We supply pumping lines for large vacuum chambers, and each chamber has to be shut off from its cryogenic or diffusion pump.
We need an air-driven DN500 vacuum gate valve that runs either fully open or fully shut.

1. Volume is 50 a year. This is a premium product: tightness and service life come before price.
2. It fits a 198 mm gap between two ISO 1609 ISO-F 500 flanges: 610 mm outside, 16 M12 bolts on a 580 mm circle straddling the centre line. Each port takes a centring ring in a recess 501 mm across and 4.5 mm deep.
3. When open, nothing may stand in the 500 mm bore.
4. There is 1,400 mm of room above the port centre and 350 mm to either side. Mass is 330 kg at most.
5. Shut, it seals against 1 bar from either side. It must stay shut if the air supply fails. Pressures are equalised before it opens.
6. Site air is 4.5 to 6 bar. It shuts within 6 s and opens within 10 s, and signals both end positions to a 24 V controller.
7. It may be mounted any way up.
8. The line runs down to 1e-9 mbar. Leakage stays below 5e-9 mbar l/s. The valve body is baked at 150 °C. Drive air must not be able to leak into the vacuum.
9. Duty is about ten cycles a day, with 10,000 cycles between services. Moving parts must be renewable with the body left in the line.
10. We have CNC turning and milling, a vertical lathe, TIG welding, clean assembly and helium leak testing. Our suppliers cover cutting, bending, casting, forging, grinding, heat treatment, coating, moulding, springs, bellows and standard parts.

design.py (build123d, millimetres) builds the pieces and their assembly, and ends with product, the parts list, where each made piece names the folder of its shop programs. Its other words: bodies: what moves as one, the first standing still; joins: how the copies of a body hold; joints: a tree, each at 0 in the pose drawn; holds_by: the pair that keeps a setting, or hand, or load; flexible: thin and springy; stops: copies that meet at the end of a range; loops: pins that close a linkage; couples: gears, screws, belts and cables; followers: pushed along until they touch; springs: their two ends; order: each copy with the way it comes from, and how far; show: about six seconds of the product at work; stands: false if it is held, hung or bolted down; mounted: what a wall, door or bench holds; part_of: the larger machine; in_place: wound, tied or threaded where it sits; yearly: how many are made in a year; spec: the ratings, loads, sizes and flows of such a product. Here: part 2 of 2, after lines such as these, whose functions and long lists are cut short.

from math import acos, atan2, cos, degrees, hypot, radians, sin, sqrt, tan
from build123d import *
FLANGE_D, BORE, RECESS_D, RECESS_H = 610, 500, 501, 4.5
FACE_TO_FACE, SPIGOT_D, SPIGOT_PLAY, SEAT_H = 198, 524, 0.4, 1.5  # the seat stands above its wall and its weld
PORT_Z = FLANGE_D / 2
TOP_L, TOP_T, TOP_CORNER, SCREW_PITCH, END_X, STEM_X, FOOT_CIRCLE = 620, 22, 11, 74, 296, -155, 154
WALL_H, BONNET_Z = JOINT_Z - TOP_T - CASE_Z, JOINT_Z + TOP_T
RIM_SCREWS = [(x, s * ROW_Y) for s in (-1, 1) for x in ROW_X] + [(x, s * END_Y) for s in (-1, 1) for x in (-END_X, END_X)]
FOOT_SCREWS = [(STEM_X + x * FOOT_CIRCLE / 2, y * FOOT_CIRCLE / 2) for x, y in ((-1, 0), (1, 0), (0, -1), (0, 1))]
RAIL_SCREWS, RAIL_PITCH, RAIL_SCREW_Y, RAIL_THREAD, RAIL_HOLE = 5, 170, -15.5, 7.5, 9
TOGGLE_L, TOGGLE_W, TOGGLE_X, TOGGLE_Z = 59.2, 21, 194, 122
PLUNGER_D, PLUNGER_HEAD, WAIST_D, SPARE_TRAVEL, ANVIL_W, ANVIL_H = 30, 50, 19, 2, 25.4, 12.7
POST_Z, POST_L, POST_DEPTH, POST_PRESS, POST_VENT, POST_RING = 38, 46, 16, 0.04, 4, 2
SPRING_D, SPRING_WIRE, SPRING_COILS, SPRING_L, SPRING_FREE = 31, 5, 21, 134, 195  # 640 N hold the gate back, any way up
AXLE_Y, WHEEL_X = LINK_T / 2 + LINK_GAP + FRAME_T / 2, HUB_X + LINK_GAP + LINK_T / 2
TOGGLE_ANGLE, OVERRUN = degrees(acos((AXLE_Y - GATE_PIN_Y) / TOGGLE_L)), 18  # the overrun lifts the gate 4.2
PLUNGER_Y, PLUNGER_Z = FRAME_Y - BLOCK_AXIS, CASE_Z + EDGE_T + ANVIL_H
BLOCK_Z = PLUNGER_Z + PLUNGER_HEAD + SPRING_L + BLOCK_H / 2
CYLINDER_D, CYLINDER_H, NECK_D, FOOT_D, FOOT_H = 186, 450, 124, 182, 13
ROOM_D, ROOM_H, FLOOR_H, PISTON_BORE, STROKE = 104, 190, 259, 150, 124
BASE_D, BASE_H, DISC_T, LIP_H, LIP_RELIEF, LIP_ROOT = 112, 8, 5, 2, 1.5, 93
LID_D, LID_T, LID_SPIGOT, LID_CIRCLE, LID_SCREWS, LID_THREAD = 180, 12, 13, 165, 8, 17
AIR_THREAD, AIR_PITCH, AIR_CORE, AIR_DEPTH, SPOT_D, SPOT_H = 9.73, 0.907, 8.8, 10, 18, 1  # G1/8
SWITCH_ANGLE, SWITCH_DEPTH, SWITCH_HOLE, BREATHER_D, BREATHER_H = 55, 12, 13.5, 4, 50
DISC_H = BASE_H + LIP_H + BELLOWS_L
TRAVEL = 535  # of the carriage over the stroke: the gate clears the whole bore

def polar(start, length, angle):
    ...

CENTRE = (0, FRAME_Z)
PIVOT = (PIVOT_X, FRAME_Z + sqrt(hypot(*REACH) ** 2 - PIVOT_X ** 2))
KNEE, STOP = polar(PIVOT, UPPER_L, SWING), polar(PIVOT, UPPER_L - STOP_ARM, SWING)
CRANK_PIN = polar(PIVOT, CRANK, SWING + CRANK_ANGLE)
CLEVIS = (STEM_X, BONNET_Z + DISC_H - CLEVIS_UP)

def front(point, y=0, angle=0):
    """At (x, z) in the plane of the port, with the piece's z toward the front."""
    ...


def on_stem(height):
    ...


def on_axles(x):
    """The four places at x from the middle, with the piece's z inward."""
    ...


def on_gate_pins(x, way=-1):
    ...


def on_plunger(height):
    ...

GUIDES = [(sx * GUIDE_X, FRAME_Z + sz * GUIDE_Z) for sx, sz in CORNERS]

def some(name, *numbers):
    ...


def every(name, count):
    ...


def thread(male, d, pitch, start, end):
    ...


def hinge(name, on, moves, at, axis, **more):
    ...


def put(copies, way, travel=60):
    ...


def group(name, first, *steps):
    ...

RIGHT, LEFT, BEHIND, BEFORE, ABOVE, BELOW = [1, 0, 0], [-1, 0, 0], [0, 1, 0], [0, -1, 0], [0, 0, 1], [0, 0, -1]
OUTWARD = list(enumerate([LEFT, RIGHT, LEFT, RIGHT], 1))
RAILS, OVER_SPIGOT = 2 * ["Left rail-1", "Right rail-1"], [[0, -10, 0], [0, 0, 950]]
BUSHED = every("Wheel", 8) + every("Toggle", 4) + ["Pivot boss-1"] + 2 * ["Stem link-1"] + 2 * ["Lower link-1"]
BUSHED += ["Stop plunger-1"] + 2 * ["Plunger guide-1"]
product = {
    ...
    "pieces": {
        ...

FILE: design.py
        "Magnet ring": {"bought": "rubber-bonded NdFeB piston magnet 141 x 149 x 5, magnetised radially",
                        "material": "rubber NBR", "finish": "black rubber"},
        "Air fitting": {"bought": "push-in fitting G1/8 for 8 mm tube", "material": "brass", "finish": "nickel", "grams": 14,
                        "threads": [thread(True, AIR_THREAD, AIR_PITCH, 0, -6)]},
        "Reed switch": {"bought": "reed sensor M8x1, 24 V 20 mA, with M8 3-pin connector", "material": "stainless steel 303",
                        "finish": "stainless steel", "grams": 10,
                        "threads": [thread(True, 8, 1, 8, 2 - SWITCH_DEPTH)]},
    },
    "bodies": {
        "case": ["Broad wall-1"],
        "piston": ["Stem-1", "Bellows disc-1", "Piston-1", "Jam nut-1", "Guide band-1", "Magnet ring-1", "Stem O-ring-2",
                   "Cylinder O-ring-1", "Link pin-5", "Clip-5", "Washer-24", "Washer-25"],
        "stem link": ["Stem link-1", "Bush-14", "Bush-15"],
        "upper links": every("Upper link", 2) + every("Link pin", 4) + every("Clip", 4) + some("Washer", *range(10, 16)),
        "lower link": ["Lower link-1", "Bush-16", "Bush-17"],
        "carriage": ["Frame-1", "Plunger guide-1", "Bush-19", "Bush-20", "Gate spring-1", *every("Guide screw", 2),
                     *every("Guide lock washer", 2), *every("Axle", 4), *every("Axle set screw", 8), *every("Carriage pin", 5),
                     *some("Clip", *range(7, 12)), *every("Washer", 9), *some("Washer", *range(16, 24))],
        "lower toggles": some("Toggle", 1, 2) + some("Bush", 9, 10) + some("Gate bush", 1, 2),
        "upper toggles": some("Toggle", 3, 4) + some("Bush", 11, 12) + some("Gate bush", 3, 4),
        "plunger": ["Stop plunger-1", "Bush-18", "Clip-6"],
        "gate": ["Gate-1", "Gate O-ring-1", "Gate post-1", *every("Gate pin", 4), *every("Gate set screw", 4), *every("Gate washer", 8)],
        **{f"wheel {n}": [f"Wheel-{n}", f"Bush-{n}"] for n in range(1, 9)},
    },
    "joins": [  # TIG: the empty case is sealed inside, by a long torch through mouth and ports; ribs outside and block inside are stitched
        *[[f"Broad wall-{n}", other, "weld"] for n in (1, 2) for other in
          ("Edge wall-1", "Edge wall-2", "End wall-1", "Top flange-1", f"Port flange-{n}", f"Port rib-{n}", *some("Rib", n, n + 2))],
        *[[f"Edge wall-{n}", other, "weld"] for n in (1, 2) for other in ("End wall-1", "Top flange-1")],
        ["Stop block-1", "End wall-1", "weld"],
        ["Bellows disc-1", "Stem-1", "weld"],
        ["Bellows-1", "Bellows flange-1", "weld"],  # micro-plasma, lip to lip; its other end is welded to the disc too
        ["Gate post-1", "Gate-1", "press"],
        *[[f"Wheel pad-{n}", rail, "press"] for n, rail in enumerate(RAILS, 1)],
        ["Circlip-1", "Guide bush-1", "snap"],  # opened with pliers and let into its groove
        *[[f"Bush-{n}", eye, "press"] for n, eye in enumerate(BUSHED, 1)],
        *[[f"Gate bush-{n}", f"Toggle-{n}", "press"] for n in range(1, 5)],
    ],
    "joints": [
        # shut, the knee holds it without air; open, air holds it, as in all such valves: vented, an upright gate sinks through the throttles
        {"name": "stroke", "type": "slide", "on": "case", "moves": "piston", "at": on_stem(FLOOR_H).position, "axis": ABOVE,
         "range": [0, STROKE], "holds_by": "load"},
        hinge("clevis", "piston", "stem link", front(CLEVIS), BEFORE),
        hinge("swing", "case", "upper links", front(PIVOT), BEFORE),
        hinge("knee", "upper links", "lower link", front(KNEE), BEFORE),
        {"name": "travel", "type": "slide", "on": "case", "moves": "carriage", "at": front(CENTRE, AXLE_Y).position, "axis": ABOVE},
        {"name": "overrun", "type": "slide", "on": "carriage", "moves": "plunger", "at": [0, PLUNGER_Y, BLOCK_Z], "axis": BELOW,
         "range": [-SPARE_TRAVEL, OVERRUN]},
        {"name": "lift", "type": "slide", "on": "plunger", "moves": "gate", "at": on_plunger(POST_Z).position, "axis": BEHIND},
        hinge("lower toggle", "carriage", "lower toggles", on_axles(TOGGLE_X)[0], RIGHT),
        hinge("upper toggle", "carriage", "upper toggles", on_axles(TOGGLE_X)[2], RIGHT),
        *[hinge(f"wheel {n}", "carriage", f"wheel {n}", at, RIGHT) for n, at in enumerate(on_axles(WHEEL_X), 1)],
        *[hinge(f"wheel {n}", "carriage", f"wheel {n}", front(at), BEFORE) for n, at in enumerate(GUIDES, 5)],
    ],
    "loops": [
        {"between": ["stem link", "upper links"], "at": front(CRANK_PIN).position, "axis": BEFORE},
        {"between": ["lower link", "carriage"], "at": front(CENTRE).position, "axis": BEFORE},
        {"between": ["lower toggles", "gate"], "at": on_gate_pins(TOGGLE_X)[0].position, "axis": RIGHT},
        {"between": ["upper toggles", "gate"], "at": on_gate_pins(TOGGLE_X)[2].position, "axis": RIGHT},
    ],
    "couples": [{"follows": f"wheel {n}", "drive": "travel", "between": [f"Wheel-{n}", track], "friction": True}
                # the left guide wheels roll too, but only while the lower link pulls that way
                for n, track in [*enumerate(every("Wheel pad", 4), 1), (6, "Right rail-1"), (8, "Right rail-1")]],
    "followers": [{"joint": "overrun", "between": ["Stop plunger-1", "Stop block-1"], "toward": 1}],
    "stops": [
        {"joint": "stroke", "at": 0, "between": ["Lower link-1", "Link pin-4"]},
        {"joint": "stroke", "at": 0, "between": ["Piston-1", "Guide bush-1"]},
        {"joint": "stroke", "at": STROKE, "between": ["Piston-1", "Cylinder top-1"]},
        {"joint": "overrun", "at": -SPARE_TRAVEL, "between": ["Stop plunger-1", "Plunger guide-1"]},
        {"joint": "overrun", "at": OVERRUN, "between": ["Clip-6", "Plunger guide-1"]},
    ],
    "springs": [
        {"copy": "Gate spring-1", "from": ["plunger", on_plunger(PLUNGER_HEAD).position],
         "to": ["carriage", on_plunger(PLUNGER_HEAD + SPRING_L).position]},
        {"copy": "Bellows-1", "from": ["case", on_stem(BASE_H + LIP_H).position], "to": ["piston", on_stem(DISC_H).position]},
    ],
    "order": [
        # the welded case
        {"put": ["Broad wall-2"]},
        put("Port flange-2", BEHIND),
        put(every("Edge wall", 2), BEFORE),
        group("end", "End wall-1", put("Stop block-1", ABOVE)), put("@end", BEFORE, 120),
        group("seat wall", "Broad wall-1", put("Port flange-1", BEFORE)), put("@seat wall", BEFORE),
        put(["Port rib-1", "Rib-1", "Rib-3"], BEFORE), put(["Port rib-2", "Rib-2", "Rib-4"], BEHIND),
        put("Top flange-1", ABOVE),
        # the seat is faced and lapped, the pads are ground to suit it, and the rails go in
        group("left rail", "Left rail-1", put(some("Wheel pad", 1, 3), BEHIND)), {"put": ["@left rail"], "path": OVER_SPIGOT},
        group("right rail", "Right rail-1", put(some("Wheel pad", 2, 4), BEHIND)), {"put": ["@right rail"], "path": OVER_SPIGOT},
        *[put(some(name, *range(first, first + RAIL_SCREWS)), way) for first, way in ((1, RIGHT), (1 + RAIL_SCREWS, LEFT))
          for name in ("Rail lock washer", "Rail screw")],
        put("Bonnet O-ring-1", ABOVE),
        # bushes into wheels and links
        *[group(f"wheel {n}", f"Wheel-{n}", put(f"Bush-{n}", RIGHT if n < 5 else BEFORE)) for n in range(1, 9)],
        *[group(f"toggle {n}", f"Toggle-{n}", put([f"Bush-{n + 8}", f"Gate bush-{n}"], way)) for n, way in OUTWARD],
        group("boss", "Pivot boss-1", put("Bush-13", BEFORE)),
        group("stem link", "Stem link-1", put(some("Bush", 14, 15), BEFORE)),
        group("lower link", "Lower link-1", put(some("Bush", 16, 17), BEFORE)),
        group("plunger", "Stop plunger-1", put("Bush-18", BEFORE)),
        group("stop", "Plunger guide-1", put("Bush-19", BELOW), put("Bush-20", ABOVE),
              put("Gate spring-1", BELOW), put("@plunger", BELOW, 200), put("Clip-6", LEFT, 20)),
        # the carriage
        group("frame", "Frame-1",
              put("@stop", BEFORE), put(every("Guide lock washer", 2), BEHIND), put(every("Guide screw", 2), BEHIND),
              put(some("Washer", *range(5, 10)), BEFORE),
              *[put(f"@wheel {n}", BEFORE) for n in range(5, 9)], put("@lower link", BEFORE),
              put(every("Carriage pin", 5), BEFORE), put(some("Clip", *range(7, 12)), BELOW, 20)),
        group("carriage", "Gate-1",
              *[step for n, way in OUTWARD for step in
                (put(f"@toggle {n}", BEHIND), put(some("Gate washer", n, n + 4), BEHIND),
                 put(f"Gate pin-{n}", way, 100), put(f"Gate set screw-{n}", way))],
              put("Gate post-1", BEHIND), put("@frame", BEHIND, 100), put(some("Washer", *range(16, 24)), BEHIND),
              *[step for n, way in OUTWARD for step in
                (put(f"Washer-{n}", way), put(f"@wheel {n}", way), put(f"Axle-{n}", way, 110))],
              put(some("Axle set screw", 1, 2), BELOW), put(some("Axle set screw", 3, 4), ABOVE),
              put(some("Axle set screw", 5, 6), BELOW), put(some("Axle set screw", 7, 8), ABOVE),  # these jam the first four
              put("Gate O-ring-1", BEFORE)),
        # the actuator
        group("stem", "Stem-1",
              put("Bellows disc-1", ABOVE, 300), put("Bellows-1", BELOW, 100), put("Bellows flange-1", BELOW),
              put("@stem link", BELOW), put(some("Washer", 24, 25), RIGHT), put("Link pin-5", BEFORE), put("Clip-5", BELOW, 20)),
        group("guide", "Guide bush-1", put("Stem O-ring-1", ABOVE), put("Guide O-ring-1", BELOW, 100)),
        group("housing", "Housing-1", put("@guide", ABOVE, 300), put("Circlip-1", BELOW, 200)),
        group("piston", "Piston-1", put("Stem O-ring-2", BELOW), put("Cylinder O-ring-1", ABOVE), put("Magnet ring-1", ABOVE),
              {"put": ["Guide band-1"], "in_place": "wound"}),
        group("top", "Cylinder top-1", put("Cylinder O-ring-2", BELOW)),
        # all that lifts out with the bonnet
        group("insert", "Bonnet-1",
              put("@boss", BELOW), put(every("Boss lock washer", 2), BELOW), put(every("Boss screw", 2), BELOW),
              put("Bellows O-ring-1", ABOVE),
              put("@stem", (front(CLEVIS).position - front(CRANK_PIN).position).normalized(), 220),
              put("@housing", ABOVE, 350), *[put(screw, ABOVE, 40) for screw in every("Foot screw", len(FOOT_SCREWS))],
              put(every("Air fitting", 2), BEHIND),
              *[put(every(n, 2), [*polar((0, 0), 1, SWITCH_ANGLE), 0]) for n in ("Reed switch", "Switch nut")],
              put(some("Washer", 10, 11), BEFORE), put(some("Washer", 13, 14), BEHIND),
              put("Upper link-1", BEFORE), put("Upper link-2", BEHIND), put(some("Link pin", 1, 2, 4), BEFORE),
              put("@carriage", RIGHT, 200), put(some("Washer", 12, 15), RIGHT), put("Link pin-3", BEFORE),
              put(every("Clip", 4), BELOW, 20), put("@piston", ABOVE, 200)),  # the pinned links keep the stem from twisting the bellows
        put("@insert", ABOVE, 1100),
        put(every("Bonnet screw", len(RIM_SCREWS)), ABOVE),
        # with the knee on its stop, the piston is screwed down onto the collar, and held by a pin wrench while its nut is jammed
        put("Jam nut-1", ABOVE, 170), put("@top", ABOVE), put(every("Top screw", LID_SCREWS), ABOVE),
    ],
    "show": [{"move": {"stroke": STROKE}, "seconds": 3}, {"move": {"stroke": 0}, "seconds": 3}],
    "stands": False,
    "mounted": every("Port flange", 2),
    "part_of": "vacuum chamber and pump",
    "spec": {
        "size": [TOP_L, None, BONNET_Z + CYLINDER_H],
        "mates": [["Port flange-1", "ISO-F500 flange", [0, -FACE_TO_FACE / 2, PORT_Z], BEFORE],
                  ["Port flange-2", "ISO-F500 flange", [0, FACE_TO_FACE / 2, PORT_Z], BEHIND]],
        "vacuum": [*every("Broad wall", 2), *every("Edge wall", 2), *every("Port flange", 2), "End wall-1", "Top flange-1",
                   "Bonnet-1", "Gate-1", "Bellows flange-1", "Bellows-1", "Bellows disc-1"],
        "mbar": 1e-9, "bake_c": 150, "grams": 292000,
        # the carriage's weight, and the piston's pull at 5.5 bar
        "work": [{"drive": "stroke", "by": "fluid", "out": "travel", "travel": TRAVEL, "newtons": 650, "rated": 9280}],
        "loads": [{"in": "Housing-1", "bar": 7}, {"on": "Gate-1", "newtons": 20700, "way": BEHIND}],
        "flows": [{"of": "air", "bar": 1, "in": [0, -80, PORT_Z], "out": [0, 80, PORT_Z],
                   "open": {"stroke": STROKE, "overrun": OVERRUN}, "shut": {"stroke": 0}, "bore": BORE}],
    },
}
